**Kick-off: digital dry bath heater, single block**

Food and water labs ask us for a small bench heater that holds sample tubes at a set temperature for a set time, without a water bath. We plan 5,000 a year, as a mid-range product: cost matters, but it must feel solid and last.

**Samples**
- Eight 50 mL conical tubes at once: 29.3 mm across, 82° cone about 15 mm long, caps 35 mm. A 15 mL sample must sit wholly in the heated zone.
- Blocks are exchangeable and keep our 95 x 150 mm outline.
- Set points from 5 °C above room to 105 °C. From 20 to 100 °C within 20 minutes, tubes out. Wells within 1 °C of each other at 37 °C.
- Users check with a 3.5 mm reference probe, 25 mm immersed. Our probe stand plugs into an 8 mm hole, 9 mm deep, in the housing. A loose lid must sit without sliding off.

**Bench**
- At most 200 x 320 mm and 100 mm high, without tubes, lid or cord; under 3.2 kg with block. Carried by hand.
- Temperature and remaining time shown together, readable at 1.5 m. No control needs more than 7 N.

**Safety**
- 230 V, IEC 60320 C14 inlet with fuse; IEC 61010-1 and 61010-2-010; IP21.
- After a control fault the block stays below 160 °C, and heating must not resume by itself.
- Surfaces used for carrying or operating stay below 60 °C.
- A spilled 15 mL sample must not reach heater or electrics. Cleaning is with detergent or alcohol.

**Resources**
We have assembly, electronics test and a small machine shop. Regular suppliers cover turning, sheet metal, castings, extrusions, plastics, rubber, springs, wire forms, plating, painting, printing, circuit boards and catalogue parts.

## Design

**What the tubes and the clock ask for**

The tubes set the block. Caps of 35 mm need a pitch above 35, so I put four wells at 36 mm along the 150 mm side and two rows at 41 mm. Each well is 29.8 mm across, 0.5 more than the tube, and ends in the tube's own 82° cone. At 48 mm deep it holds about 27 mL, enough for the tube's wall and a 15 mL sample below the block's top. The block is then 50 mm high and weighs about 1.34 kg (495 cm³ x 2.7 g/cm³).

I design for 120 °C, to have margin over 105. Block and heated surround store about 1,550 J/K, so 80 K takes 124 kJ. In 20 minutes that is 103 W on average. A 160 W heater leaves 57 W for losses and draws only 0.7 A, so a 2 A slow fuse will do.

**Where the heat enters**

Cartridge heaters inside the block would couple well, but every exchangeable block would then need its own heaters and a mains connector beside wet samples. A bare hot plate avoids that, but a spill runs over its edge to the wiring. I choose a heated tray: the block stands in it and the heater stays outside, underneath.

The heater is a bought mica plate, 90 x 144 x 1.5 mm, under nearly the whole block, which helps the wells to agree. Contact matters more than power. 160 W over 0.013 m² is 12 kW/m², and 0.1 mm of air would cost about 40 K. A rigid plate presses mainly near its screws, so I put two silicone sponge strips, 40 x 130 x 4 mm, between heater and clamp sheet. Squeezed by 1.2 mm they should give about 35 kPa, or 360 N; that is an estimate to be tested. The clamp sheet is 2 mm galvanised steel, laser cut.

The tray is die-cast A380. Milled from solid, more than four fifths of the metal would become chips. Its floor is milled on both sides, where heat crosses. The bay leaves the block 1.4 mm of play a side at the mouth and 0.5 mm at the floor, through draft. The block is milled from 6061, which conducts better than casting alloy, and anodised. Only its weight presses it down, so both faces must be flat.

**Keeping 120 °C away from the housing**

The housing is PC-ABS V0, which would soften against the tray. Two PPS-GF40 standoff rails therefore carry the tray. Their eyes are 4.3 mm high and set the sponge's squeeze; their ears reach sideways to bosses in the lower shell. No screw joins hot metal to the shell. Four ears of 9 x 3 mm with 6.3 mm of free length leak about half a watt at 100 K. Foil-faced glass-fibre felt goes round the tray and on the floor below, with an air path from the floor slots to the rear slots.

The rim round the bay is PPS-GF40 too, because the hot block passes within 1.4 mm of it. Its legs take the screws out to 67 mm from the centreline, away from the mouth. Its mouth flares downward, so a tilted block is led out instead of catching. A silicone gasket caps the tray's edge, and its lip is bent 1.3 mm by the rim's flat flange. Sideways, shell tolerances only shift the contact; whether 1.3 mm also covers their stack in height has to be worked out before release.

**Low enough for the bench**

Power electronics under the bay would save depth. But bosses, board, spacers and cover take 32 mm, and 85 + 32 = 117 mm breaks the 100 mm limit, with the board below the heater. So they go in front, under a sloping panel. A partition keeps the bay's air away, and a 1 mm PC cover lies over the board and the partition's top. Drips that get past the knob meet the low-voltage control board first. Its front edge lies only about 1 mm inside the cover's, so whether they stay off the mains parts needs a drip test.

A folded steel housing would suit smaller numbers. At 5,000 a year, two injection-moulded shells carry vents, posts, lead forks, switch hood and inlet collar in 2.5 mm walls with no further operation. The lower mould needs slides for switch, inlet and rear vents; the upper one needs none. The panel leans 14°, so bosses square to it would be undercut. I hang the control board on five bought brass pillars instead, screwed from under the overlay. The sides are undercut by about 12 mm for the fingers.

**Setting and stopping**

With keys alone, going from 37 to 120 °C is 83 presses of 1 °C. A 20-click encoder does it in just over four turns. Two keys choose temperature or time, and pushing the knob starts. The digits are 0.36 inch, 9.1 mm; distance over 200 asks for 7.5 mm at 1.5 m. A printed PET overlay covers the keys, and a smoked pane lies under its display and lamp openings.

A thermistor sits under the middle of the tray. The heater is switched by a triac, which can fail shorted, so a 140 °C bimetal cut-out on the tray is wired in series. A self-resetting one would start heating again, so this one has a manual reset. The earth lead has its own screw on the tray. Anodising makes the block a poor conductor at its surface, so I count on the earthed tray between heater and block.

The main bought parts are heater, cut-out, sensor, inlet, rocker switch, encoder, displays, keys, pillars, sponge, felt, feet and screws.

**Putting it together**

Mat, switch and inlet go into the lower shell. The heater group is built upside down: tray, heater, standoffs, clamp sheet with pads, then sensor. Turned over, it gets cut-out, earth lug, gasket and jacket. It is screwed into the shell from above, followed by power board and cover. The upper shell takes sealant, rim, pillars, control board, window, overlay, knob and cap. The link lead is plugged in, the shells are closed and screwed from below, and the feet stuck on. The block goes in last.

**Check against the brief**

- Eight tubes, 35 mm caps, 15 mL in the heated zone: met, with 1 mm between upright caps; leaning ones may touch.
- 95 x 150 mm block: met, with 0.5 to 1.4 mm of play a side.
- 5 °C above room to 105 °C: designed for 120 °C; control to be tested.
- 20 to 100 °C in 20 minutes: 13 minutes without losses; to be tested.
- Wells within 1 °C: to be tested.
- Probe, stand and lid: met, with two holes 4 x 30 mm, a socket 8 x 9 mm and a ledge 2.5 mm below the rim's top, which holds the lid sideways.
- Size: met, 181 x 290 x 85 mm with switch hood and inlet.
- Mass: met, about 2.7 kg, specified as 2.8.
- Carried by hand: met, by the side undercuts.
- Temperature and time together: met, with two displays. Readable at 1.5 m: digit height met by the rule above; brightness behind the smoked pane to be tested.
- Forces: the highest is the knob's push, rated 5 N and about 5.6 N with friction; to be tested.
- 230 V, C14 and fuse: met. IEC 61010 and IP21: to be tested. The shell seam is an unsealed lap.
- Fault: heating stays off after a trip; the block's peak is to be tested. With the tray near 130 °C the cut-out has only about 10 K in hand, so false trips need testing too.
- Surfaces below 60 °C: to be tested. The rim will be hotter and counts as a hot surface, so it needs the warning symbol beside it, which isn't in the model yet.
- 15 mL spill: the gap round the block holds about 23 mL (490 x 0.97 x 49 mm) and the tray is closed below, so met by volume in the bay; the gasket and spills on the housing are to be tested.
- Cleaning: detergent and alcohol, to be tested on the shells, knob and pane. Bleach attacks the block.
- Cost: not costed. Service life: to be tested.

I accept three trade-offs. The tray has no drain, so a spill is wiped out with the block lifted. The block sits 8 mm below the rim and can't be gripped, so it needs its M5 lifter. Resetting the cut-out means opening the housing.

design.py (build123d, millimetres) builds the pieces and their assembly, and ends with product, the parts list, where each made piece names the folder of its shop programs. Its other words: bodies: what moves as one, the first standing still; joins: how the copies of a body hold; joints: a tree, each at 0 in the pose drawn; holds_by: the pair that keeps a setting, or hand, or load; loose: taken away before the rest moves; flexible: thin and springy; loops: pins that close a linkage; followers: pushed along until they touch; springs: their two ends; cables: drawn only; order: each copy with the way it comes from, and how far; show: about six seconds of the product at work; beside: lies by the product; bends: pressed aside as the other moves; in_place: wound, tied or threaded where it sits; carries: the load of its use; yearly: how many are made in a year; spec: the ratings, loads, sizes and flows of such a product. Part 1 of 2:

FILE: design.py
import math
from functools import cache

from build123d import *


# Housing
WIDTH, LENGTH, HEIGHT, BOTTOM, WALL, CORNER_R = 174, 280, 85, 7, 2.5, 12
SEAM_Y, SEAM_TOP, SEAM_R, SEAM_GAP = 90, 55.5, 880, 0.4  # the seam is an arc with its crest at SEAM_Y
LAP_IN, LAP_H, LAP_PLAY, LAP_BREAK = 1.3, 2.2, 0.2, 24  # tongue of the lower shell; it stops where the upper shell is gated
UPPER_LEAN, BAND_LEAN, LOWER_LEAN, BAND_H = (20.5, 17.5, 43.5), (1.5, 1.5, 1.5), (-5, -5, -3), 3.2  # sides, front, rear
PANEL_Y, PANEL_Z, PANEL_TILT = -78, 68, 14
BLEND_R, BLEND_ANGLE, DECK_R = 200, 6, 1050  # the panel runs into the arched deck
COLLAR_W, COLLAR_L, COLLAR_R, COLLAR_LEAN, BAY_Y = 124, 175, 9, 11, 17.5
KEEL_W, KEEL_FRONT, KEEL_R = 147, -127, 11  # the narrow part of the lower shell, between the scoops
SCOOP_BAND, SCOOP_END, SCOOP_FLARE, SCOOP_RAKE, SCOOP_R, SCOOP_BLEND = 2, 58, 50, 21, 9, 6
SWITCH_Y, SWITCH_Z, HOOD_W, HOOD_H, HOOD_OUT, ROCKER_TILT = 112.5, 31.5, 28, 19, 94, 10
CAP_AT, CAP_RING, CAP_Z, CAP_D, CAP_H = (67.5, 107), 16.5, 82.8, 12, 2.2
SOCKET_D, SOCKET_DEEP, CAP_SQUEEZE = 8, 9, 0.15  # blind socket for a probe stand, under the cap
INLET_X, INLET_Y, INLET_Z, INLET_PITCH, INLET_CUT = 26, 147, 31, 40, (27.5, 32)  # IEC 60320 C14
FEET, FOOT_D, FOOT_H = [(x, y) for x in (-63, 63) for y in (-116.5, 116.5)], 16, 8
POSTS = [(s * x, y, z) for x, y, z in ((45, -121, 45), (70, 85, 69.5)) for s in (-1, 1)]  # where the shells are screwed together
PILOT, CLEAR, BOSS_D, SMALL_PILOT, SMALL_BOSS = 2.4, 3.3, 6.2, 1.8, 4.6  # for 2.9 and 2.2 thread-forming screws
FLOOR = BOTTOM + WALL

# Panel, in its own plane: x to the right, y up the slope from the overlay's top edge
PANEL = Plane((0, PANEL_Y, PANEL_Z), (1, 0, 0), (0, -math.sin(math.radians(PANEL_TILT)), math.cos(math.radians(PANEL_TILT))))
OVERLAY_W, OVERLAY_H, OVERLAY_T, OVERLAY_TOP, OVERLAY_R = 150, 52, 0.175, -0.5, (4, 11)
PANE_AT, PANE_W, PANE_H, PANE_T, PANE_R = (-26, -13.5), 78, 21, 0.5, 2  # smoked pane stuck under the overlay's openings
DISPLAYS, DISPLAY_Y, DIGIT_PITCH, DISPLAY_H, DISPLAY_T = {3: -41.5, 4: -5}, -13.2, 7.5, 14, 7.2  # digits: x
LAMPS, LAMP_HOLE, WINDOW_LAP, WINDOW_R = [(-60.5, -6.5), (-60.5, -20)], 3.4, 0.6, 1.2
KEYS, KEY_HOLE, KEY_H, KEY_TRAVEL = [(x, -35) for x in DISPLAYS.values()], 20, 11, 0.25  # the overlay bends over these holes
KNOB_AT, KNOB_D, KNOB_H, KNOB_RIBS = (52, -29.7), 31.5, 9, 56
KNOB_WALL, KNOB_SEAT, KNOB_CRUSH = 2, 7.5, 0.12  # three crush ribs grip the shaft
BUSH_HOLE, DAM_D, DAM_H, KNOB_HOLE = 8.5, 12.4, 1.4, 13.2  # a dam under the knob turns drips from the bush
BOARD_T, CONTROL_DROP, DISPLAY_LIFT, LAMP_LIFT = 1.6, 11.4, 3, 5  # the control board lies behind the panel; displays and lamps stand on spacers
ON_BOARD = PANEL.location * Pos(0, 0, -CONTROL_DROP)
CONTROL_BOX, CONTROL_PLUG, DISPLAY_HOLE, LEAD_HOLE, LUG_HOLE = (-67, -40.5, 63, -2), (-56, -26), 0.8, 1, 2.4
CONTROL_SCREWS = {(-60, -34): 0, (-23, -34): 0, (36, -34): 0, (57, -7): 0, (-25, -7): PANE_T}  # place: depth of the panel's face under the overlay
PILLAR_HOLE, SUNK_HEAD, SUNK = 3.7, 5.5, 0.1  # the board hangs on pillars, screwed from under the overlay: no hole lies off the mould's pull
HEXAGON_STANDOFF_M = 3  # thread, major diameter
HEXAGON_STANDOFF_L = 8  # length
HEXAGON_STANDOFF_AF = 5.5  # width across flats
HEXAGON_STANDOFF_DEPTH = 4.0  # thread depth from each end; half of L where it runs right through
ENCODER_H, ENCODER_BUSH, ENCODER_PUSH, SHAFT_D, SHAFT_L, SHAFT_FLAT, FLAT_L = 6.5, 5, 0.5, 6, 15, 4.5, 7
ENCODER_PINS, ENCODER_LUGS = [(-2.5, -7.5), (0, -7.5), (2.5, -7.5), (-2.5, 7), (2.5, 7)], [(-5.6, 0), (5.6, 0)]
KEY_PINS = [(x, y) for y in (2.25, -2.25) for x in (-3.25, 3.25)]
LAMP_PINS = [(-1.27, 0), (1.27, 0)]
DISPLAY_PINS = [(s * (k - 2.5) * 2.54, -s * 5.08) for s in (1, -1) for k in range(6)]

# Inside the rocker switch: a sprung plunger sits in the contact blade and tips it over centre on its cradle
ROCKER_PIVOT, STEM_D, STEM_L, PLUNGER_D, PLUNGER_L, NOSE_D, NECK_D, NECK_L, UNIT_PLAY = 1, 4, 6.2, 2.4, 2, 1.8, 0.8, 1.3, 0.03
CRADLE_Z, CRADLE_D, BLADE_T, BLADE_W, BLADE_EARS, BLADE_TILT, CONTACT_AT, CONTACT_D = -10, 0.8, 0.8, 2.8, 0.5, 20, (5.5, 1.2), 1.2
ON_ROCKER = Location((0, 0, ROCKER_PIVOT), (0, -ROCKER_TILT, 0))
BLADE_OFF, BLADE_ON = [Location((0, 0, CRADLE_Z), (0, s * BLADE_TILT, 0)) for s in (1, -1)]
NOSE_REACH, BLADE_H = [(ROCKER_PIVOT - CRADLE_Z) * math.sin(math.radians(a)) / math.sin(math.radians(ROCKER_TILT + BLADE_TILT)) for a in (BLADE_TILT, ROCKER_TILT)]
ROCKER_SPRING = {"wire": 0.35, "outer": 2.3, "rate": 3.4, "free": 5.6, "fitted": NOSE_REACH - NECK_L - PLUNGER_L}  # six active coils

# Inside the encoder: two sprung plungers drop between the ribs of its rotor, and the shaft stands on a snap dome
DETENTS, ROTOR_R, ROTOR_H, ROTOR_TOP, RIB_D, DETENT_W, DETENT_Z, DETENT_SEAT, DETENT_ANGLE = 20, 3, 2.5, -0.8, 0.5, 1.5, -2.2, 7.1, 54
DETENT_WAYS = [Rot(0, 0, DETENT_ANGLE + turn) * Location((0, 0, DETENT_Z), (0, 90, 0)) for turn in (0, 180)]
DETENT_R = ROTOR_R * math.cos(math.pi / DETENTS) + math.sqrt(((DETENT_W + RIB_D) / 2) ** 2 - (ROTOR_R * math.sin(math.pi / DETENTS)) ** 2)
DETENT_SPRING = {"wire": 0.2, "outer": 1.4, "rate": 1.6, "free": 3.7, "fitted": DETENT_SEAT - DETENT_R - DETENT_W / 2}  # six active coils
DOME_D, DOME_T, DOME_RISE, DOME_PRELOAD, DOME_Z, PIP_D = 8.4, 0.08, 0.3, 0.02, -5, 1
ON_ENCODER = ON_BOARD * Pos(*KNOB_AT, ENCODER_H)

# Block: wells for 50 mL conical tubes (tube 50 hole)
BLOCK_W, BLOCK_L, BLOCK_H, BLOCK_R, BLOCK_EDGE, BLOCK_Z = 95, 150, 50, 3, 1, 27
WELL_D, WELL_DEEP, WELL_PITCH, WELL_COUNT, LEAD_IN = 29.8, 48, (41, 36), (2, 4), 0.5
CONE_H, CONE_ANGLE = 15, 82  # the well ends in the tube's cone
PROBE_D, PROBE_DEEP, LIFTER_D, LIFTER_SINK, LIFTER_DEEP, LIFTER_DRILL = 4, 30, 5, 5.6, 10, 14  # thermometer holes and M5 for the lifter
LIFTER_L, LIFTER_THREAD = 80, 8  # the lifter lies beside the left wall
BALL_KNOB_D = 20  # ball diameter
BALL_KNOB_H = 18  # height over the flat
BALL_KNOB_M = 5  # thread diameter
BALL_KNOB_DEPTH = 9.1  # usable thread depth, at least

# Rim round the bay; its mouth is as wide as the tray's, so that the block can't catch under it
RIM_W, RIM_L, RIM_R, RIM_LIP, RIM_PLAY, RIM_BOTTOM = 107, 160, 5, 1.2, 0.3, 78
MOUTH_PLAY, MOUTH_R, LEDGE_Z = 1.4, 3, HEIGHT - WALL
MOUTH_W, MOUTH_L = BLOCK_W + 2 * MOUTH_PLAY, BLOCK_L + 2 * MOUTH_PLAY
SKIRT_T, RAMP_H, RAMP_ANGLE = 2, 3.3, 15  # the mouth flares downward, and leads a tilted block out
RIM_FLANGE, RIM_T, SEALANT_T = 8.5, 1.9, 0.8  # flange under the collar
FLANGE_Z = LEDGE_Z - SEALANT_T - RIM_T
LEG_X, LEG_Z, LEG_W, LEG_HOLE, LEG_BOSSES = 67, 68, 10, 2.8, {-42: 6.5, 42: 12}  # four legs, screwed under the deck; y: height of the boss
GASKET_T, BAND_T, BAND_DEEP = 0.8, 1.2, 5  # the gasket caps the tray's edge
LIP_W, LIP_H, LIP_LEAN, LIP_TAPER, LIP_BEND = 1.3, 4.1, 30, 8, 1.3  # its tapered lip leans outward and is bent down by the rim's flange

# Heated tray and what hangs on it
TRAY_FLOOR, TRAY_EDGE, TRAY_DRAFT, GUTTER, PAD = 3.5, 2.4, (1, 0.7), 0.5, (90, 145, 10)
TRAY_Z, TRAY_TOP = BLOCK_Z - TRAY_FLOOR, FLANGE_Z + LIP_BEND - LIP_H - GASKET_T
TRAY_H = TRAY_TOP - TRAY_Z
HEATER_W, HEATER_L, HEATER_T, HEATER_R, HEATER_POSTS = 90, 144, 1.5, 9, [(-10, 64), (10, 64)]
SPONGE_W, SPONGE_L, SPONGE_T, SPONGE_SQUEEZE = 40, 130, 4, 1.2  # two strips press the heater with about 35 kPa, 360 N
STANDOFF_H = HEATER_T + SPONGE_T - SPONGE_SQUEEZE
CLAMP_W, CLAMP_T, CLAMP_HOLE, CLAMP_Z, SHEET_R = 111, 2, 3.6, TRAY_Z - STANDOFF_H, 3
CLAMP_X, CLAMP_ROW, NOTCH = 50.8, (-56, 0, 56), (30, 57.5)  # notch for the heater's leads: width, y of its root
CLAMP_SCREWS = [(x, y) for x in (-CLAMP_X, CLAMP_X) for y in CLAMP_ROW]
SENSOR_BOSS, SENSOR_HOLE, SENSOR_SLOT = 8, 9, 13  # the sensor sits under the middle of the block, in a hole through heater and sheet
CLAMP_TAP, SENSOR_TAP, TAP_DRILL, TAP_RUN = 5.7, 5.2, 2.5, 0.8  # blind M3 holes
MOUNT_X, MOUNT_Z, EAR_W, EAR_T = 65, CLAMP_Z, 10, 3  # the standoffs' ears are screwed down next to the side walls
MOUNTS = [(x, y) for x in (-MOUNT_X, MOUNT_X) for y in CLAMP_ROW[::2]]
SEAT_X, SEAT_W, SEAT_END, SEAT_T = -22, 44, 107.5, 4.5  # seat of the cut-out and the earth lug
CUTOUT_AT, CUTOUT_PITCH, EARTH_AT = (-17, 96.5), 24, (-39, 96.5)
CUTOUT_T, LUG_T, WASHER_T = 0.7, 0.8, 0.8  # what lies under their screws
CUTOUT_SCREWS = [(CUTOUT_AT[0] + s * CUTOUT_PITCH / 2, CUTOUT_AT[1]) for s in (-1, 1)]
SEAT_TAPS, SEAT_Z = [*CUTOUT_SCREWS, EARTH_AT], TRAY_Z + SEAT_T  # M3
JACKET_H, JACKET_T, JACKET_GAP = 48, 5, 1  # glass-fibre tape round the tray, and on the floor under it
MAT_W, MAT_L, MAT_T, MAT_Y = 100, 186, 3, 13

# Power board, in a room of its own behind a partition and under a cover
VOLTS, HEATER_WATTS = 230, 160
POWER_W, POWER_L, POWER_Y, POWER_Z = 126, 33, -96, 17
MAINS_PLUG, HEATER_PLUG, LINK_PLUG, SENSOR_PLUG, PLUG_PITCH = (42, 9), (35, 9), (-58, -5), (-50.5, -1), 3.96  # pin 1 of each
POWER_SCREWS = [(x, y) for x in (-58.5, 58.5) for y in (-12, 12)]
COVER_BOX, COVER_NOTCH, COVER_T, SPACER_H = (-64, -19.2, 69, 24.5), (-40, 7.2), 1, 22  # notch over the low-voltage plugs: x of its root, half width
COVER_Z = POWER_Z + BOARD_T + SPACER_H
PARTITION_Y, PARTITION_T = -74, 2
BUNDLE_X, BUNDLE_Z, FORKS = 67, 31, (31.5, -22.5)  # forks on the right wall hold the four mains leads; the low-voltage leads keep to the left
VENT_W, VENT_PITCH = 2, 6  # in the floor and the rear wall

UP, DOWN = (Align.CENTER, Align.CENTER, Align.MIN), (Align.CENTER, Align.CENTER, Align.MAX)


def tan(degrees):
    return math.tan(math.radians(degrees))


def sec(degrees):
    return 1 / math.cos(math.radians(degrees))


def seam_z(y):
    return SEAM_TOP - SEAM_R + math.sqrt(SEAM_R**2 - (y - SEAM_Y) ** 2)


def bay(x, y, z):
    return Pos(x, BAY_Y + y, z)


def bay_outline(grow, mode=Mode.ADD):
    """The bay's mouth, grown all round."""
    return RectangleRounded(MOUTH_W + 2 * grow, MOUTH_L + 2 * grow, MOUTH_R + grow, mode=mode)


@cache
def under_seam(lift):
    with BuildPart() as drum:
        with BuildSketch(Plane.YZ):
            with Locations((SEAM_Y, SEAM_TOP - SEAM_R)):
                Circle(SEAM_R + lift)
        extrude(amount=WIDTH, both=True)
    return drum.part


@cache
def under_deck(drop):
    with BuildPart() as deck:
        with BuildSketch(Plane.YZ):
            with BuildLine():
                panel = Line((PANEL_Y - 80, PANEL_Z - drop - 80 * tan(PANEL_TILT)), (PANEL_Y, PANEL_Z - drop))
                blend = JernArc(panel @ 1, panel % 1, BLEND_R, -BLEND_ANGLE)
                arch = JernArc(blend @ 1, blend % 1, DECK_R, -12)
                Polyline(arch @ 1, ((arch @ 1).X, 0), ((panel @ 0).X, 0), panel @ 0)
            make_face()
        extrude(amount=WIDTH, both=True)
    return deck.part


@cache
def walls(inset, leans, lift=0):
    """Four walls that lean inward from the housing's outline, lift above the seam."""
    side, front, rear = leans
    with BuildPart() as body:
        with BuildSketch(Plane.XZ.offset(-SEAM_Y)):
            half = [(WIDTH / 2 - inset * sec(side) - h * tan(side), SEAM_TOP - 2 * SEAM_R - lift - h) for h in (-55, 40)]
            Polygon(*half, *[(-x, z) for x, z in half[::-1]], align=None)
        revolve(axis=Axis((0, SEAM_Y, SEAM_TOP - SEAM_R), (1, 0, 0)))
        with BuildSketch(Plane.YZ):
            ends = [(1, rear, -50), (1, rear, 110), (-1, front, 110), (-1, front, -50)]
            Polygon(*[(s * (LENGTH / 2 - inset * sec(a) - (z - seam_z(s * LENGTH / 2) - lift) * tan(a)), z) for s, a, z in ends], align=None)
        extrude(amount=WIDTH, both=True, mode=Mode.INTERSECT)
        fillet([e for e in body.edges() if e.geom_type not in (GeomType.LINE, GeomType.CIRCLE)], CORNER_R - inset)
    return body.part


@cache
def upper_body(inset):
    """The outside of the upper shell, or with inset = WALL its room; both run on below the seam."""
    with BuildPart() as body:
        add(walls(inset, UPPER_LEAN, BAND_H))
        add(under_deck(inset), mode=Mode.INTERSECT)
        if not inset:
            fillet([e for e in body.edges() if e.bounding_box().min.Z > SEAM_TOP - 5], 1.5)
        add(walls(inset, BAND_LEAN), mode=Mode.INTERSECT)
        with BuildSketch(Plane((0, BAY_Y, HEIGHT - inset))):
            RectangleRounded(COLLAR_W - 1.7 * inset, COLLAR_L - 1.7 * inset, COLLAR_R - 0.85 * inset)
        extrude(amount=-25, taper=-COLLAR_LEAN)
        roots = [] if inset else body.edges(Select.NEW)
        fillet([*body.faces().sort_by(Axis.Z)[-1].edges(), *roots], 1)
    return body.part


@cache
def lap_rebate():
    with BuildPart() as rebate:
        add(walls(LAP_IN - LAP_PLAY, BAND_LEAN))
        add(under_seam(LAP_H + SEAM_GAP), mode=Mode.INTERSECT)
        with Locations((0, LENGTH / 2, SEAM_TOP)):
            Box(LAP_BREAK, 10, 20, mode=Mode.SUBTRACT)
    return rebate.part


def overlay_outline(grow):
    with BuildSketch() as outline:
        with Locations((0, OVERLAY_TOP - OVERLAY_H / 2)):
            Rectangle(OVERLAY_W + 2 * grow, OVERLAY_H + 2 * grow)
        fillet(outline.vertices().group_by(Axis.Y)[-1], OVERLAY_R[0] + grow)
        fillet(outline.vertices().group_by(Axis.Y)[0], OVERLAY_R[1] + grow)
    return outline.sketch


def make_upper_shell():
    with BuildPart() as ring:  # round the cap
        Cone(CAP_RING / 2, CAP_RING / 2 - 0.3, WALL, align=DOWN)
        fillet(ring.edges().sort_by(Axis.Z)[-1], 0.5)
    with BuildPart() as shell:
        add(upper_body(0))
        add(upper_body(WALL), mode=Mode.SUBTRACT)
        add([under_seam(SEAM_GAP), lap_rebate()], mode=Mode.SUBTRACT)
        with BuildSketch(Plane((0, BAY_Y, HEIGHT))):
            RectangleRounded(RIM_W + 2 * RIM_PLAY, RIM_L + 2 * RIM_PLAY, RIM_R + RIM_PLAY)
        extrude(amount=-WALL, mode=Mode.SUBTRACT)
        with BuildSketch(PANEL.offset(-OVERLAY_T)):
            add(overlay_outline(0.25))
        extrude(amount=0.6, taper=-20, mode=Mode.SUBTRACT)
        with BuildSketch(PANEL.offset(-OVERLAY_T - PANE_T)):
            with Locations(PANE_AT):
                RectangleRounded(PANE_W + 0.6, PANE_H + 0.6, PANE_R + 0.3)
        extrude(amount=2 * PANE_T, taper=-20, mode=Mode.SUBTRACT)
        with Locations(PANEL.location * Pos(*KNOB_AT, -OVERLAY_T)):
            Cone(DAM_D / 2, DAM_D / 2 - DAM_H * tan(18), DAM_H, align=UP)
        for at, deep in CONTROL_SCREWS.items():
            with Locations(ON_BOARD * Pos(*at, HEXAGON_STANDOFF_L)):
                Cone(3.4, 3.4 + tan(20), 1, align=UP)
            with Locations(PANEL.location * Pos(*at, -OVERLAY_T - deep)):
                Cone(SUNK_HEAD / 2 + SUNK - 1.5, SUNK_HEAD / 2 + SUNK, 1.5, align=DOWN, mode=Mode.SUBTRACT)
            with Locations(PANEL.from_local_coords((*at, -WALL))):
                Cylinder(PILLAR_HOLE / 2, 2 * WALL, mode=Mode.SUBTRACT)
        with BuildSketch(PANEL.offset(-WALL / 2)):
            for digits, x in DISPLAYS.items():
                with Locations((x, DISPLAY_Y)):
                    RectangleRounded(digits * DIGIT_PITCH + 1, DISPLAY_H + 1.6, 0.5)
            for places, d in ((LAMPS, LAMP_HOLE + 1), (KEYS, KEY_HOLE), ([KNOB_AT], BUSH_HOLE)):
                with Locations(*places):
                    Circle(d / 2)
        extrude(amount=WALL + 0.5, dir=(0, 0, 1), both=True, mode=Mode.SUBTRACT)
        with Locations((*CAP_AT, CAP_Z)):
            add(ring.part)
            Cone(SOCKET_D / 2 + 1.5, SOCKET_D / 2 + 1.8, SOCKET_DEEP + 1.8, align=DOWN)
            Cylinder(SOCKET_D / 2, SOCKET_DEEP, align=DOWN, mode=Mode.SUBTRACT)
        with Locations(*POSTS):
            Cone(BOSS_D / 2 - 0.2, BOSS_D / 2, 11, align=UP)
            Cone(PILOT / 2, PILOT / 2 - 0.08, 9, align=UP, mode=Mode.SUBTRACT)
        for y, high in LEG_BOSSES.items():  # for the rim, cored down to the wall
            with Locations(bay(-LEG_X, y, LEG_Z), bay(LEG_X, y, LEG_Z)):
                Cone(SMALL_BOSS / 2, SMALL_BOSS / 2 + high * tan(1), high, align=UP)
                Cone(SMALL_PILOT / 2, SMALL_PILOT / 2 - high * tan(0.5), high - 0.8, align=UP, mode=Mode.SUBTRACT)
    return shell.part


@cache
def lower_body(inset):
    """The outside of the lower shell, or with inset = WALL its room; both run on above the seam."""
    with BuildPart() as scoop:  # taken away under both sides and the front
        with BuildSketch():
            end = [(x, SCOOP_END + (x - KEEL_W / 2) * tan(SCOOP_FLARE) + inset * sec(SCOOP_FLARE)) for x in (WIDTH / 2 + 10, 0)]
            Polygon((0, -150), (WIDTH / 2 + 10, -150), *end, align=None)
        extrude(amount=70, dir=(0, -tan(SCOOP_RAKE), 1))
        add(under_seam(inset - SCOOP_BAND), mode=Mode.INTERSECT)
        fillet(scoop.edges().filter_by(GeomType.ELLIPSE), SCOOP_R + inset)
        mirror(about=Plane.YZ)
    with BuildPart() as body:
        add(walls(inset, LOWER_LEAN))
        split(bisect_by=Plane.XY.offset(BOTTOM + inset))
        add(scoop.part, mode=Mode.SUBTRACT)
        with BuildSketch(Plane.XY.offset(BOTTOM + inset)):
            with Locations((0, KEEL_FRONT + 110)):
                RectangleRounded(KEEL_W - 2 * inset, 220 - 2 * inset, KEEL_R - inset)
        extrude(amount=52, taper=-2)
        fillet([e for e in body.edges(Select.NEW) if e.center().Z > FLOOR + 1], SCOOP_BLEND + inset)
        fillet(body.faces().sort_by(Axis.Z)[0].edges(), 1 if inset else 1.5)
    return body.part


SWITCH = Plane((WIDTH / 2 + (seam_z(SWITCH_Y) - SWITCH_Z) * tan(LOWER_LEAN[0]), SWITCH_Y, SWITCH_Z), (0, 1, 0), (1, 0, tan(LOWER_LEAN[0])))
INLET = Plane((INLET_X, INLET_Y, INLET_Z), (-1, 0, 0), (0, 1, 0))


def make_lower_shell():
    with BuildPart() as tongue:
        add(walls(LAP_IN, BAND_LEAN))
        add(under_seam(LAP_H), mode=Mode.INTERSECT)
        add(under_seam(-1), mode=Mode.SUBTRACT)
        with Locations((0, LENGTH / 2, SEAM_TOP)):
            Box(LAP_BREAK + 1, 10, 20, mode=Mode.SUBTRACT)
    with BuildPart() as room:
        add(lower_body(WALL))
        with BuildSketch(Plane((0, PARTITION_Y, BOTTOM))):  # keeps the bay's warm air from the power board
            Rectangle(WIDTH + 10, PARTITION_T)
        extrude(amount=COVER_Z - BOTTOM, taper=0.6, mode=Mode.SUBTRACT)
    with BuildPart() as hood:  # keeps drips off the switch; open below
        with BuildSketch(Plane((80, SWITCH_Y, SWITCH_Z), (0, 1, 0), (1, 0, 0))):
            with Locations((0, 1)):
                RectangleRounded(HOOD_W + 0.4, HOOD_H + 0.4, 1.5)
            with Locations((0, -1.2)):
                RectangleRounded(HOOD_W - 4.6, HOOD_H, 0.6, mode=Mode.SUBTRACT)
        extrude(amount=HOOD_OUT - 80, taper=0.8)
        split(bisect_by=Plane((HOOD_OUT, 0, SWITCH_Z + HOOD_H / 2), (0, 1, 0), (1, 0, -tan(21))), keep=Keep.BOTTOM)
    with BuildPart() as shell:
        add(lower_body(0))
        add(under_seam(0), mode=Mode.INTERSECT)
        add([tongue.part, hood.part])
        with BuildSketch(INLET):
            RectangleRounded(INLET_CUT[0] + 4.2, INLET_CUT[1] + 4.2, 3)
            Rectangle(INLET_PITCH, 1.6)
            with GridLocations(INLET_PITCH, 0, 2, 1):
                Circle(BOSS_D / 2)
            with Locations((0, INLET_CUT[1] / 2 + 1.9)):
                Rectangle(INLET_CUT[0] + 4.2, 3.6)
        extrude(amount=-12, taper=-1)
        with BuildSketch(INLET):  # an eave keeps drips off the inlet's flange
            with Locations((0, INLET_CUT[1] / 2 + 3)):
                Rectangle(INLET_CUT[0] + 4.2, 1.4)
        extrude(amount=3, taper=1)
        add(room.part, mode=Mode.SUBTRACT)
        with BuildSketch(INLET):
            RectangleRounded(INLET_CUT[0] + 0.4, INLET_CUT[1] + 0.4, 2)
        extrude(amount=-15, taper=0.6, mode=Mode.SUBTRACT)
        with Locations(INLET):
            with GridLocations(INLET_PITCH, 0, 2, 1):
                Cone(PILOT / 2 - 0.08, PILOT / 2, 8, align=DOWN, mode=Mode.SUBTRACT)
        with Locations((SWITCH.origin.X, SWITCH_Y, SWITCH_Z + 0.1)):
            Box(8, 19.4, 13.2, mode=Mode.SUBTRACT)  # cut-out of a 21 x 15 rocker switch
        with Locations((-34, LENGTH / 2, 37)):
            with GridLocations(VENT_PITCH, 0, 11, 1):
                Box(VENT_W, 12, 24, mode=Mode.SUBTRACT)
        with BuildSketch(Plane.XY.offset(BOTTOM)):
            with Locations((0, BAY_Y - 10)):
                with GridLocations(124, VENT_PITCH, 2, 12):
                    SlotOverall(10, VENT_W)
            with Locations((0, KEEL_FRONT + 8.5)):  # air for the boards, and the buzzer's way out
                with GridLocations(VENT_PITCH, 0, 11, 1):
                    SlotOverall(8, VENT_W, rotation=90)
        extrude(amount=WALL, mode=Mode.SUBTRACT)
        for x, y, z in POSTS:
            flare = (z - BOTTOM) * tan(1)
            with Locations((x, y, z)):
                Cone(5 + flare, 5, z - FLOOR + 0.5, align=DOWN)
                Cylinder(CLEAR / 2, WALL, align=DOWN, mode=Mode.SUBTRACT)
            with Locations((x, y, BOTTOM)):
                Cone(3.2 + flare, 3.2, z - WALL - BOTTOM, align=UP, mode=Mode.SUBTRACT)
        for places, z in (([(x, POWER_Y + y) for x, y in POWER_SCREWS], POWER_Z), ([(x, BAY_Y + y) for x, y in MOUNTS], MOUNT_Z)):
            with Locations(*[(x, y, z) for x, y in places]):
                Cone(BOSS_D / 2, BOSS_D / 2 - 0.2, z - FLOOR, align=DOWN)
                Cone(PILOT / 2 - 0.08, PILOT / 2, z - FLOOR + 0.6, align=DOWN, mode=Mode.SUBTRACT)
        with BuildSketch(Plane.XY.offset(FLOOR)):
            with Locations(*[(BUNDLE_X + 0.5, y) for y in FORKS]):
                Rectangle(10, 1.6)
        extrude(amount=BUNDLE_Z + 5 - FLOOR, taper=0.55)
        with Locations(*[(BUNDLE_X, y, BUNDLE_Z - 2) for y in (*FORKS, PARTITION_Y)], (-BUNDLE_X, PARTITION_Y, BUNDLE_Z - 2)):
            Wedge(3.7, 12, 3, -0.25, 0, 3.95, 3, rotation=(90, 0, 0), align=(Align.CENTER, Align.MIN, Align.CENTER), mode=Mode.SUBTRACT)
        with Locations(*[(x, y, BOTTOM) for x, y in FEET]):
            Cylinder(FOOT_D / 2 + 0.2, FOOT_H - BOTTOM, align=UP, mode=Mode.SUBTRACT)
    return shell.part


def leg_x(z):
    """The inside of the rim's legs, which lean with the collar."""
    return MOUTH_W / 2 + RIM_FLANGE + (FLANGE_Z - z) * tan(COLLAR_LEAN)


def make_rim():
    top, sole = FLANGE_Z + RIM_T, LEG_Z - RIM_T
    with BuildPart() as legs:
        with BuildSketch(Plane.XY.offset(sole)):
            with Locations(*[(0, y) for y in LEG_BOSSES]):
                SlotCenterToCenter(2 * LEG_X, LEG_W)
        extrude(amount=top - sole, taper=1)
        with BuildSketch(Plane.XZ):
            Polygon((leg_x(top) - 1, FLANGE_Z), (leg_x(FLANGE_Z), FLANGE_Z), (leg_x(sole), sole), (WIDTH, sole), (WIDTH, LEG_Z),
                    (leg_x(LEG_Z) + 2.2, LEG_Z), (leg_x(top) + 2.2, top), (leg_x(top) - 1, top), align=None)
        extrude(amount=RIM_L, both=True, mode=Mode.INTERSECT)
        with Locations(*[(LEG_X, y, sole) for y in LEG_BOSSES]):
            Cylinder(LEG_HOLE / 2, RIM_T, align=UP, mode=Mode.SUBTRACT)
        mirror(about=Plane.YZ)
    with BuildPart() as rim:
        with BuildSketch(Plane.XY.offset(FLANGE_Z)):
            bay_outline(RIM_FLANGE)
        extrude(amount=RIM_T, taper=1)
        with BuildSketch(Plane.XY.offset(FLANGE_Z)):
            bay_outline(SKIRT_T)
        extrude(amount=RIM_BOTTOM - FLANGE_Z, taper=2)
        with BuildSketch(Plane.XY.offset(top)):
            RectangleRounded(RIM_W, RIM_L, RIM_R)
        extrude(amount=HEIGHT - top, taper=0.5)
        with BuildSketch(Plane.XY.offset(LEDGE_Z)):
            RectangleRounded(RIM_W - 2 * RIM_LIP, RIM_L - 2 * RIM_LIP, RIM_R - RIM_LIP)
        extrude(amount=HEIGHT - LEDGE_Z, mode=Mode.SUBTRACT)  # the ledge on which a lid would stand
        fillet(rim.faces().sort_by(Axis.Z)[-1].inner_wires()[0].edges(), 0.8)
        for high, flare in ((LEDGE_Z - RIM_BOTTOM - RAMP_H, 1.5), (-RAMP_H, RAMP_ANGLE)):
            with BuildSketch(Plane.XY.offset(RIM_BOTTOM + RAMP_H)):
                bay_outline(0)
            extrude(amount=high, taper=-flare, mode=Mode.SUBTRACT)
        chamfer(rim.faces().filter_by(Plane.XY).filter_by_position(Axis.Z, LEDGE_Z - 0.1, LEDGE_Z + 0.1)[0].inner_wires()[0].edges(), LEAD_IN)
        add(legs.part)
    return rim.part


def make_gasket():
    """Its seat on the tray's edge lies on z = 0; the lip is drawn unbent."""
    outside = TRAY_EDGE + BAND_T
    with BuildPart() as gasket:
        with BuildSketch(Plane.XY.offset(GASKET_T)):
            bay_outline(outside)
        extrude(amount=LIP_H, taper=-LIP_LEAN)
        with BuildSketch(Plane.XY.offset(GASKET_T)):
            bay_outline(outside - LIP_W)
        extrude(amount=LIP_H, taper=-LIP_LEAN - LIP_TAPER, mode=Mode.SUBTRACT)
        with BuildSketch(Plane.XY.offset(GASKET_T)):
            bay_outline(outside)
            bay_outline(0.4, Mode.SUBTRACT)
        extrude(amount=-GASKET_T - BAND_DEEP)
        with BuildSketch():
            bay_outline(TRAY_EDGE)
        extrude(amount=-BAND_DEEP, taper=-TRAY_DRAFT[1], mode=Mode.SUBTRACT)
    return gasket.part


def make_block():
    with BuildPart() as block:
        with BuildSketch():
            RectangleRounded(BLOCK_W, BLOCK_L, BLOCK_R)
        extrude(amount=BLOCK_H)
        chamfer(block.faces().filter_by(Plane.XY).edges(), BLOCK_EDGE)
        with Locations((0, 0, BLOCK_H)):
            with GridLocations(*WELL_PITCH, *WELL_COUNT):
                CounterSinkHole(WELL_D / 2, WELL_D / 2 + LEAD_IN, WELL_DEEP - CONE_H, 90)
                with Locations((0, 0, -WELL_DEEP)):
                    Cone(WELL_D / 2 - CONE_H * tan(CONE_ANGLE / 2), WELL_D / 2, CONE_H, align=UP, mode=Mode.SUBTRACT)
            with GridLocations(0, 2 * WELL_PITCH[1], 1, 2):
                CounterSinkHole(PROBE_D / 2, PROBE_D / 2 + LEAD_IN, PROBE_DEEP, 90)
            CounterSinkHole(LIFTER_D / 2, LIFTER_SINK / 2, LIFTER_DEEP, 90)
            Hole(2.1, LIFTER_DRILL)
    return block.part


def make_lifter_rod():
    """M5 at both ends: one for the block, one for the ball knob."""
    with BuildPart() as rod:
        Cylinder(LIFTER_D / 2, LIFTER_L, align=UP)
        chamfer(rod.edges().filter_by(GeomType.CIRCLE), 0.5)
    return rod.part


def make_tray(stock=0):
    """With stock: the casting, before its floor is milled on both sides and its holes are drilled."""
    gutter = TRAY_FLOOR - GUTTER
    with BuildPart() as hollow:
        with BuildSketch(Plane.XY.offset(TRAY_H)):
            bay_outline(0)
        extrude(amount=gutter - TRAY_H, taper=TRAY_DRAFT[0])
        fillet(hollow.faces().sort_by(Axis.Z)[0].edges(), 0.8)
    with BuildPart() as tray:
        with BuildSketch(Plane.XY.offset(TRAY_H)):
            bay_outline(TRAY_EDGE)
        extrude(amount=-TRAY_H - stock, taper=-TRAY_DRAFT[1])
        with BuildSketch(Plane((SEAT_X, SEAT_END - 20, SEAT_T))):
            RectangleRounded(SEAT_W, 40, 8)
        extrude(amount=-SEAT_T - stock, taper=-2)
        fillet([e for e in tray.edges(Select.NEW) if e.center().Z > 1], 0.5)
        with BuildSketch(Plane.XY.offset(CLAMP_TAP + 3)):
            with Locations(*CLAMP_SCREWS):
                Circle(2.8)
        extrude(amount=-CLAMP_TAP - 3 - stock, taper=-2)  # bosses in the walls, for the clamp screws
        add(hollow.part, mode=Mode.SUBTRACT)
        with BuildSketch(Plane.XY.offset(gutter)):
            RectangleRounded(*PAD)
        extrude(amount=GUTTER + stock)  # the block stands on this pad
        with BuildSketch(Plane.XY.offset(-STANDOFF_H - stock)):
            Circle(SENSOR_BOSS / 2 + stock)
        extrude(amount=STANDOFF_H, taper=-2 if stock else 0)
        if not stock:
            with Locations(*SEAT_TAPS):
                Cylinder(1.5, SEAT_T, align=UP, mode=Mode.SUBTRACT)
            for places, deep in ((CLAMP_SCREWS, CLAMP_TAP), ([(0, 0, -STANDOFF_H)], SENSOR_TAP)):
                with Locations(*places):
                    Cylinder(1.5, deep, align=UP, mode=Mode.SUBTRACT)
                    Cylinder(TAP_DRILL / 2, deep + TAP_RUN, align=UP, mode=Mode.SUBTRACT)
    return tray.part


def make_clamp_sheet():
    with BuildPart() as sheet:
        with BuildSketch() as flat:
            Rectangle(CLAMP_W, HEATER_L)
            with Locations((0, NOTCH[1])):
                Rectangle(NOTCH[0], HEATER_L, align=(Align.CENTER, Align.MIN), mode=Mode.SUBTRACT)
            fillet(flat.vertices(), SHEET_R)
            with Locations(*CLAMP_SCREWS):
                Circle(CLAMP_HOLE / 2, mode=Mode.SUBTRACT)
            with Locations((0, -SENSOR_SLOT / 2)):
                SlotCenterToCenter(SENSOR_SLOT, SENSOR_HOLE, rotation=90, mode=Mode.SUBTRACT)
        extrude(amount=CLAMP_T)
    return sheet.part


def make_standoff():
    """Three eyes set the pressure pad's squeeze and two ears carry the tray; all screws pass through, and no metal leads heat down."""
    reach = MOUNT_X - CLAMP_X
    with BuildPart() as standoff:
        with BuildSketch():
            Rectangle(4, CLAMP_ROW[-1] - CLAMP_ROW[0])
            with Locations(*[(reach / 2, y) for y in CLAMP_ROW[::2]]):
                SlotCenterToCenter(reach, EAR_W - 1)
        extrude(amount=EAR_T, taper=1)
        with Locations(*[(0, y) for y in CLAMP_ROW]):
            Cone(EAR_W / 2, EAR_W / 2 - 0.1, STANDOFF_H, align=UP)
        with Locations(*[(0, y) for y in CLAMP_ROW], *[(reach, y) for y in CLAMP_ROW[::2]]):
            Cone(CLAMP_HOLE / 2, CLAMP_HOLE / 2 - 0.05, STANDOFF_H, align=UP, mode=Mode.SUBTRACT)
    return standoff.part


def make_board_cover():
    x0, y0, x1, y1 = COVER_BOX
    with BuildPart() as cover:
        with BuildSketch() as flat:
            with Locations(((x0 + x1) / 2, (y0 + y1) / 2)):
                Rectangle(x1 - x0, y1 - y0)
            with Locations((COVER_NOTCH[0], 0)):
                Rectangle(POWER_W, 2 * COVER_NOTCH[1], align=(Align.MAX, Align.CENTER), mode=Mode.SUBTRACT)
            fillet(flat.vertices(), SHEET_R)
            with Locations(*POWER_SCREWS):
                Circle(CLEAR / 2, mode=Mode.SUBTRACT)
        extrude(amount=COVER_T)
    return cover.part


def make_overlay():
    with BuildPart() as overlay:
        with BuildSketch():
            add(overlay_outline(0))
            for digits, x in DISPLAYS.items():
                with Locations((x, DISPLAY_Y)):
                    RectangleRounded(digits * DIGIT_PITCH - WINDOW_LAP, DISPLAY_H - WINDOW_LAP, WINDOW_R, mode=Mode.SUBTRACT)
            for places, d in ((LAMPS, LAMP_HOLE), ([KNOB_AT], KNOB_HOLE)):
                with Locations(*places):
                    Circle(d / 2, mode=Mode.SUBTRACT)
        extrude(amount=OVERLAY_T)
    return overlay.part


def make_window():
    with BuildPart() as window:
        with BuildSketch():
            with Locations(PANE_AT):
                RectangleRounded(PANE_W, PANE_H, PANE_R)
        extrude(amount=PANE_T)
    return window.part


def shaft_section(grow):
    with BuildSketch() as section:
        Circle(SHAFT_D / 2 + grow)
        with Locations((0, SHAFT_FLAT - SHAFT_D / 2 + grow)):
            Rectangle(SHAFT_D + 1, SHAFT_D, align=(Align.CENTER, Align.MIN), mode=Mode.SUBTRACT)
    return section.sketch


def make_knob():
    roof = KNOB_H - KNOB_WALL
    with BuildPart() as knob:
        Cone(KNOB_D / 2 - 0.5, KNOB_D / 2 - 0.7, KNOB_H - 0.4, align=UP)
        with Locations((0, 0, KNOB_H)):
            Cone(KNOB_D / 2 - 0.7, KNOB_D / 2 - 2.5, 0.4, align=DOWN)  # a shallow bevel round its face
        with PolarLocations(KNOB_D / 2 - 0.6, KNOB_RIBS):
            Cone(0.6, 0.5, KNOB_H - 0.5, align=UP)
        Cone(KNOB_D / 2 - 0.5 - KNOB_WALL, KNOB_D / 2 - 0.7 - KNOB_WALL, roof, align=UP, mode=Mode.SUBTRACT)
        with BuildSketch(Plane.XY.offset(1)):
            add(shaft_section(1.25))
        extrude(amount=roof - 1, taper=-1)
        fillet(knob.edges().filter_by_position(Axis.Z, roof - 0.1, roof + 0.1).filter_by(Plane.XY), 0.5)
        with BuildSketch():
            add(shaft_section(0.05))  # takes the encoder's flatted 6 mm shaft
        extrude(amount=KNOB_SEAT, mode=Mode.SUBTRACT)
        chamfer(knob.faces().filter_by(Plane.XY).sort_by(Axis.Z)[1].inner_wires()[0].edges(), 0.4)
        for angle, reach in ((90, SHAFT_FLAT - SHAFT_D / 2), (225, SHAFT_D / 2), (315, SHAFT_D / 2)):
            with Locations(Rot(0, 0, angle) * Pos(reach + 0.5 - KNOB_CRUSH, 0, 1.8)):
                Cylinder(0.5, KNOB_SEAT - 1.8, align=UP)
    return knob.part


def make_cap():
    with BuildPart() as cap:
        Cone(CAP_D / 2, CAP_D / 2 - 0.2, CAP_H, align=UP)
        fillet(cap.edges().sort_by(Axis.Z)[-1], 1.2)
        with Locations((0, CAP_D / 2)):
            Box(5, 3, 0.7, align=UP, mode=Mode.SUBTRACT)  # notch for a fingernail
        Cylinder(SOCKET_D / 2 - 0.1, 6, align=DOWN)
        chamfer(cap.edges().sort_by(Axis.Z)[0], 0.6)
        with Locations((0, 0, -2), (0, 0, -4.2)):  # only these two rings are squeezed in the socket
            Cylinder(SOCKET_D / 2 + CAP_SQUEEZE, 0.6, align=UP)
            Cone(SOCKET_D / 2 - 0.2, SOCKET_D / 2 + CAP_SQUEEZE, 0.7, align=DOWN)
        Cylinder(2, 6, align=DOWN, mode=Mode.SUBTRACT)
    return cap.part


def around(places, pins):
    return [(x + u, y + v) for x, y in places for u, v in pins]


def make_control_board():
    x0, y0, x1, y1 = CONTROL_BOX
    with BuildPart() as board:
        with BuildSketch():
            with Locations(((x0 + x1) / 2, (y0 + y1) / 2)):
                Rectangle(x1 - x0, y1 - y0)
            pins = around([(x, DISPLAY_Y) for x in DISPLAYS.values()], DISPLAY_PINS)
            leads = around(KEYS, KEY_PINS) + around(LAMPS, LAMP_PINS) + around([KNOB_AT], ENCODER_PINS)
            for places, d in ((CONTROL_SCREWS, CLEAR), (pins, DISPLAY_HOLE), (leads, LEAD_HOLE), (around([KNOB_AT], ENCODER_LUGS), LUG_HOLE)):
                with Locations(*places):
                    Circle(d / 2, mode=Mode.SUBTRACT)
        extrude(amount=BOARD_T)
    return board.part


def make_power_board():
    with BuildPart() as board:
        with BuildSketch():
            Rectangle(POWER_W, POWER_L)
            with Locations(*POWER_SCREWS):
                Circle(CLEAR / 2, mode=Mode.SUBTRACT)
        extrude(amount=BOARD_T)
    return board.part


# Bought units


def make_heater():
    with BuildPart() as heater:
        with BuildSketch():
            RectangleRounded(HEATER_W, HEATER_L, HEATER_R)
            Circle(SENSOR_HOLE / 2, mode=Mode.SUBTRACT)
        extrude(amount=HEATER_T)
        with Locations(*HEATER_POSTS):
            Box(7, 10, 6, align=DOWN)  # ceramic sleeves over the joints of its leads
    return heater.part


def make_cutout():
    with BuildPart() as cutout:
        with BuildSketch():
            Circle(10.1)
            with GridLocations(CUTOUT_PITCH, 0, 2, 1):
                Circle(4)
            make_hull()
            with GridLocations(CUTOUT_PITCH, 0, 2, 1):
                Circle(1.7, mode=Mode.SUBTRACT)
        extrude(amount=CUTOUT_T)
        Cylinder(8.5, 2.1, align=UP)
        Cylinder(7.5, 11, align=UP)
        Cylinder(2, 16, align=UP)  # reset button
        with GridLocations(12, 0, 2, 1):
            Box(0.8, 6.3, 20, align=UP)
    return cutout.part


def make_lug(barrel, long):
    """A ring for an M3 screw, with its barrel along +x."""
    with BuildPart() as lug:
        with BuildSketch():
            Circle(3)
            Rectangle(6, 2.6, align=(Align.MIN, Align.CENTER))
            Circle(1.6, mode=Mode.SUBTRACT)
        extrude(amount=LUG_T)
        with BuildSketch(Plane.YZ.offset(5)):
            with Locations((0, barrel / 2)):
                Circle(barrel / 2)
        extrude(amount=long)
    return lug.part


def make_lock_washer():
    with BuildPart() as washer:
        Cylinder(3.1, WASHER_T, align=UP)
        Cylinder(1.8, WASHER_T, align=UP, mode=Mode.SUBTRACT)
        with Locations(Location((3, 0, WASHER_T / 2), (30, 0, 0))):
            Box(3, 0.25, 3, mode=Mode.SUBTRACT)
    return washer.part


def make_strip(wide, long, thick):
    """A length cut from the roll."""
    with BuildPart() as strip:
        Box(wide, long, thick, align=UP)
    return strip.part


def make_jacket():
    """A length of tape, stuck round the tray from the seat up; it gives over the bosses and the gasket's band."""
    with BuildPart() as jacket:
        for grow, mode in ((TRAY_EDGE + JACKET_T, Mode.ADD), (TRAY_EDGE, Mode.SUBTRACT)):
            with BuildSketch(Plane.XY.offset(TRAY_H)):
                bay_outline(grow)
            extrude(amount=-TRAY_H, taper=-TRAY_DRAFT[1], mode=mode)
        with Locations((0, 0, SEAT_T)):
            Box(WIDTH, LENGTH, JACKET_H, align=UP, mode=Mode.INTERSECT)
            Box(JACKET_GAP, MOUTH_L, JACKET_H, align=(Align.CENTER, Align.MAX, Align.MIN), mode=Mode.SUBTRACT)
    return jacket.part

def make_sealant():
    with BuildPart() as bead:
        with BuildSketch():
            bay_outline(RIM_FLANGE - 0.5)
            RectangleRounded(RIM_W + 2 * RIM_PLAY, RIM_L + 2 * RIM_PLAY, RIM_R + RIM_PLAY, mode=Mode.SUBTRACT)
        extrude(amount=SEALANT_T)
    return bead.part


def make_ball_knob_ball():
    low = Align.CENTER, Align.CENTER, Align.MIN
    with BuildPart() as ball:
        with Locations((0, 0, BALL_KNOB_H - BALL_KNOB_D / 2)):
            Sphere(BALL_KNOB_D / 2)
        with Locations((0, 0, -BALL_KNOB_D)):
            Cylinder(BALL_KNOB_D, BALL_KNOB_D, align=low, mode=Mode.SUBTRACT)  # the flat
        Cylinder(BALL_KNOB_M / 2, BALL_KNOB_DEPTH + 1, align=low, mode=Mode.SUBTRACT)
        chamfer(ball.edges().group_by(Axis.Z)[0].sort_by(SortBy.RADIUS)[0], 0.08 * BALL_KNOB_M)
    return ball.part


def make_spacer(long, wide, high, holes, d):
    with BuildPart() as spacer:
        with BuildSketch():
            SlotOverall(long, wide) if long > wide else Circle(wide / 2)
            with Locations(*holes):
                Circle(d / 2, mode=Mode.SUBTRACT)
        extrude(amount=high)
    return spacer.part


def make_hexagon_standoff_standoff():
    up = (Align.CENTER, Align.CENTER, Align.MIN)
    with BuildPart() as standoff:
        Cylinder(0.59 * HEXAGON_STANDOFF_AF, HEXAGON_STANDOFF_L, align=up)
        chamfer(standoff.edges().filter_by(GeomType.CIRCLE), 0.08 * HEXAGON_STANDOFF_AF)  # turned ends, which cut the hexagon's corners
        with BuildSketch():
            RegularPolygon(HEXAGON_STANDOFF_AF / 2, 6, major_radius=False, rotation=30)
        extrude(amount=HEXAGON_STANDOFF_L, mode=Mode.INTERSECT)
        with Locations((0, 0, 0), (0, 0, HEXAGON_STANDOFF_L - HEXAGON_STANDOFF_DEPTH)):
            Cylinder(HEXAGON_STANDOFF_M / 2, HEXAGON_STANDOFF_DEPTH, align=up, mode=Mode.SUBTRACT)  # threads, at their major diameter
    return standoff.part


def make_display_segments(digits):
    bars = dict(a=(0, 4.1), b=(2, 2.05), c=(2, -2.05), d=(0, -4.1), e=(-2, -2.05), f=(-2, 2.05), g=(0, 0))
    with BuildPart() as segments:
        with BuildSketch(Plane.XY.offset(DISPLAY_T)):
            for k, lit in enumerate(["abdeg", "bc", "bcfg"] if digits == 3 else ["abcdef"] * 4):  # the lit segments
                for x, y in map(bars.get, lit):
                    with Locations(((k - (digits - 1) / 2) * DIGIT_PITCH + x + y * tan(10), y)):
                        SlotOverall(3.3, 1, rotation=80 if x else 0)
            with Locations(*([(3.3, -4.2)] if digits == 3 else [(0.3, 1.6), (-0.3, -1.6)])):
                Circle(0.45)
        extrude(amount=-0.5)
        with Locations((0, 0, DISPLAY_T - 0.5)):
            Box(digits * DIGIT_PITCH - 1, DISPLAY_H - 3, 0.5, align=DOWN)
    return segments.part


def make_display(digits):
    with BuildPart() as display:
        Box(digits * DIGIT_PITCH, DISPLAY_H, DISPLAY_T, align=UP)
        add(make_display_segments(digits), mode=Mode.SUBTRACT)
        with Locations(*DISPLAY_PINS):
            Cylinder(0.25, DISPLAY_LIFT + 3, align=DOWN)
    return display.part


def make_lamp():
    with BuildPart() as lamp:
        Cylinder(1.5, 5.2, align=UP)
        fillet(lamp.edges().sort_by(Axis.Z)[-1], 1.4)
        Cylinder(1.9, 1, align=UP)
        with Locations(*LAMP_PINS):
            Box(0.5, 0.5, LAMP_LIFT + 3, align=DOWN)
    return lamp.part


def make_key_body():
    with BuildPart() as body:
        Box(6, 6, 3.5, align=UP)
        with Locations((0, 0, 2.2)):
            Cylinder(1.85, 2, align=UP, mode=Mode.SUBTRACT)
        with Locations(*[(x, y, 1.3) for x, y in KEY_PINS]):
            Box(0.6, 0.7, 4.8, align=DOWN)
    return body.part


def make_key_button():
    with BuildPart() as button:
        with Locations((0, 0, KEY_H)):
            Cylinder(1.75, KEY_H - 2.2 - KEY_TRAVEL, align=DOWN)
        chamfer(button.edges().sort_by(Axis.Z)[-1], 0.15)
    return button.part


def make_encoder_body():
    """An 11 mm encoder; its seat lies on z = 0, ENCODER_H over the board."""
    with BuildPart() as body:
        Box(11.2, 13.2, ENCODER_H, align=DOWN)
        chamfer(body.edges().filter_by(Axis.Z), 0.8)
        Box(12, 9, 1, align=DOWN)
        with GridLocations(11.4, 0, 2, 1):
            Box(0.6, 5, ENCODER_H - 1, align=DOWN)
        with Locations(*[(x, y, 2 - ENCODER_H) for x, y in ENCODER_LUGS]):
            Box(0.6, 2.1, 5, align=DOWN)
        for x, y in ENCODER_PINS:
            with Locations((x, y - math.copysign(1.3, y), 1.5 - ENCODER_H)):
                Box(0.8, 3, 0.4)
            with Locations((x, y, 1.7 - ENCODER_H)):
                Box(0.8, 0.4, 5.2, align=DOWN)
        Cylinder(3.5, ENCODER_BUSH, align=UP)
        chamfer(body.edges().group_by(Axis.Z)[-1], 0.4)
        with Locations((0, 0, ROTOR_TOP)):
            Cylinder(2.55, ENCODER_BUSH - ROTOR_TOP, align=UP, mode=Mode.SUBTRACT)
            Cylinder(ROTOR_R + RIB_D / 2 + 0.15, ROTOR_TOP - DOME_Z, align=DOWN, mode=Mode.SUBTRACT)
        with Locations((0, 0, DOME_Z)):  # the dome's rim lies on a ledge; the floor under it is the centre contact
            Cylinder(DOME_D / 2 + 0.05, 1, align=UP, mode=Mode.SUBTRACT)
            Cylinder(DOME_D / 2 - 0.2, ENCODER_PUSH + DOME_PRELOAD - DOME_RISE, align=DOWN, mode=Mode.SUBTRACT)
        with Locations(*DETENT_WAYS):
            Box(DETENT_W + 2 * UNIT_PLAY, DETENT_W + 2 * UNIT_PLAY, DETENT_SEAT, align=UP, mode=Mode.SUBTRACT)
    return body.part


def make_encoder_shaft():
    shoulder = ENCODER_BUSH + ENCODER_PUSH + 0.05
    with BuildPart() as shaft:
        with Locations((0, 0, ROTOR_TOP)):
            Cylinder(2.5, shoulder - ROTOR_TOP, align=UP)
            Cylinder(ROTOR_R, ROTOR_H, align=DOWN)
            with PolarLocations(ROTOR_R, DETENTS, DETENT_ANGLE + 180 / DETENTS):
                Cylinder(RIB_D / 2, ROTOR_H, align=DOWN)
            Cylinder(PIP_D / 2, ROTOR_TOP - DOME_Z - DOME_RISE - DOME_T + DOME_PRELOAD, align=DOWN)
        with Locations((0, 0, shoulder)):
            Cylinder(SHAFT_D / 2, SHAFT_L - shoulder, align=UP)
        chamfer(shaft.edges().group_by(Axis.Z)[-1], 0.5)
        with Locations((0, SHAFT_FLAT - SHAFT_D / 2, SHAFT_L - FLAT_L)):
            Box(SHAFT_D, SHAFT_D, FLAT_L, align=(Align.CENTER, Align.MIN, Align.MIN), mode=Mode.SUBTRACT)
    return shaft.part


def make_encoder_dome():
    with BuildPart() as dome:
        with BuildSketch(Plane.XZ):
            with BuildLine():
                under, over = [TangentArc((0, DOME_RISE + z), (DOME_D / 2, z), tangent=(1, 0)) for z in (0, DOME_T)]
                for end in (0, 1):
                    Line(under @ end, over @ end)
            make_face()
        revolve()
    return dome.part


def make_detent_plunger():
    with BuildPart() as plunger:
        Cylinder(DETENT_W / 2, DETENT_W, rotation=(0, 90, 0))
        Box(DETENT_W, DETENT_W, DETENT_W / 2, align=UP)
    return plunger.part


def make_spring(coil):
    with BuildPart() as spring:
        with BuildSketch():
            Circle(coil["outer"] / 2)
            Circle(coil["outer"] / 2 - coil["wire"], mode=Mode.SUBTRACT)
        extrude(amount=coil["fitted"])
    return spring.part


def make_rocker_plunger():
    with BuildPart() as plunger:
        Sphere(NOSE_D / 2)
        Cylinder(NECK_D / 2, NECK_L, align=UP)
        with Locations((0, 0, NECK_L)):
            Cylinder(PLUNGER_D / 2, PLUNGER_L, align=UP)
    return plunger.part


def make_contact_blade():
    """It stands on edge, with a notch for the cradle below and one for the plunger's nose above."""
    with BuildPart() as blade:
        with BuildSketch(Plane.XZ):
            Rectangle(BLADE_W, BLADE_H + BLADE_EARS, align=(Align.CENTER, Align.MIN))
            with Locations(CONTACT_AT):
                Rectangle(CONTACT_AT[0], CONTACT_D, align=(Align.MAX, Align.CENTER))
                Circle(CONTACT_D / 2)
            for z, d in ((0, CRADLE_D), (BLADE_H, NOSE_D)):
                with Locations((0, z)):
                    Circle(d / 2 + UNIT_PLAY, mode=Mode.SUBTRACT)
        extrude(amount=BLADE_T / 2, both=True)
    return blade.part


def make_switch_housing():
    with BuildPart() as housing:
        with BuildSketch():
            RectangleRounded(21, 15, 1)
        extrude(amount=2)
        chamfer(housing.faces().sort_by(Axis.Z)[-1].edges(), 0.5)
        Box(18.9, 12.7, 12.5, align=DOWN)
        with BuildSketch(Plane.XZ):  # snap wedges
            Polygon((9.4, -0.8), (9.4, -8.1), (10.15, -2.9), align=None)
            mirror(about=Plane.YZ)
        extrude(amount=2.9, both=True)
        with Locations((0, 0, -4.6)):
            Box(16.9, 11.3, 7, align=UP, mode=Mode.SUBTRACT)
            Box(STEM_D + 3, STEM_D + 1, 3, align=DOWN, mode=Mode.SUBTRACT)
        with BuildSketch(Plane.XZ):  # the blade's slit: its floor is the off stop, its roof the outer tab's contact
            off, on = [(blade * Pos(CONTACT_AT[0], 0, CONTACT_AT[1])).position.Z for blade in (BLADE_OFF, BLADE_ON)]
            with Locations((-BLADE_W, (off + on) / 2)):
                Rectangle(BLADE_W + CONTACT_AT[0] + CONTACT_D, on - off + CONTACT_D, align=(Align.MIN, Align.CENTER))
            with Locations((0, CRADLE_Z - 1)):  # the cradle is the middle tab's inner end
                SlotCenterToCenter(2, CRADLE_D, rotation=90, mode=Mode.SUBTRACT)
        extrude(amount=BLADE_T / 2 + UNIT_PLAY, both=True, mode=Mode.SUBTRACT)
        with Locations((0, 0, ROCKER_PIVOT)):
            Cylinder(0.65, 12.2, rotation=(90, 0, 0), mode=Mode.SUBTRACT)
        with Locations((0, 0, -12.5), (7, 0, -12.5)):
            Box(0.8, 4.8, 7.5, align=DOWN)
    return housing.part


def make_switch_rocker():
    r, top = 8.3, 1.3
    with BuildPart() as level:
        with BuildSketch(Plane.XZ):
            Circle(r)
            Polygon((0, top), (r, top + r * tan(ROCKER_TILT)), (r, -2), (-r, -2), (-r, top + r * tan(ROCKER_TILT)), align=None, mode=Mode.INTERSECT)
        extrude(amount=5.5, both=True)
        Cylinder(0.6, 12.1, rotation=(90, 0, 0))
        on, off = (Plane(Location((s * 0.55 * r, 0, top + 0.55 * r * tan(ROCKER_TILT)), (0, -s * ROCKER_TILT, 0))) for s in (1, -1))
        with BuildSketch(on):
            Rectangle(0.4 * r, 0.6)
        with BuildSketch(off):
            Circle(0.2 * r)
            Circle(0.2 * r - 0.5, mode=Mode.SUBTRACT)
        extrude(amount=-0.2, mode=Mode.SUBTRACT)
        Cylinder(STEM_D / 2, STEM_L, align=DOWN)
        Cylinder(PLUNGER_D / 2 + UNIT_PLAY, STEM_L, align=DOWN, mode=Mode.SUBTRACT)
    with BuildPart() as rocker:
        with Locations(ON_ROCKER):
            add(level.part)
    return rocker.part


def make_inlet():
    with BuildPart() as inlet:
        with BuildSketch():
            RectangleRounded(31, 36, 2)
            with GridLocations(INLET_PITCH, 0, 2, 1):
                Circle(5)
            make_hull()
        extrude(amount=3)
        with BuildSketch():
            RectangleRounded(INLET_CUT[0] - 0.4, INLET_CUT[1] - 0.4, 2.3)
        extrude(amount=-24)
        with BuildSketch(Plane.XY.offset(3)):
            Polygon((-12.3, -3.3), (12.3, -3.3), (12.3, 8.3), (7.3, 13.3), (-7.3, 13.3), (-12.3, 8.3), align=None)
        extrude(amount=-16.5, mode=Mode.SUBTRACT)
        with Locations((-7, 3, -14), (7, 3, -14), (0, 7, -14)):
            Box(2, 4, 15.5, align=UP)
            Box(0.8, 4.8, 18, align=DOWN)
        with Locations((0, 0, 3)):
            with GridLocations(INLET_PITCH, 0, 2, 1):
                CounterSinkHole(1.7, 2.85, 3, 90)
        with BuildSketch(Plane((0, -10.2, 3))):  # fuse drawer
            Rectangle(24, 8)
            Rectangle(23, 7, mode=Mode.SUBTRACT)
        extrude(amount=-1.5, mode=Mode.SUBTRACT)
    return inlet.part
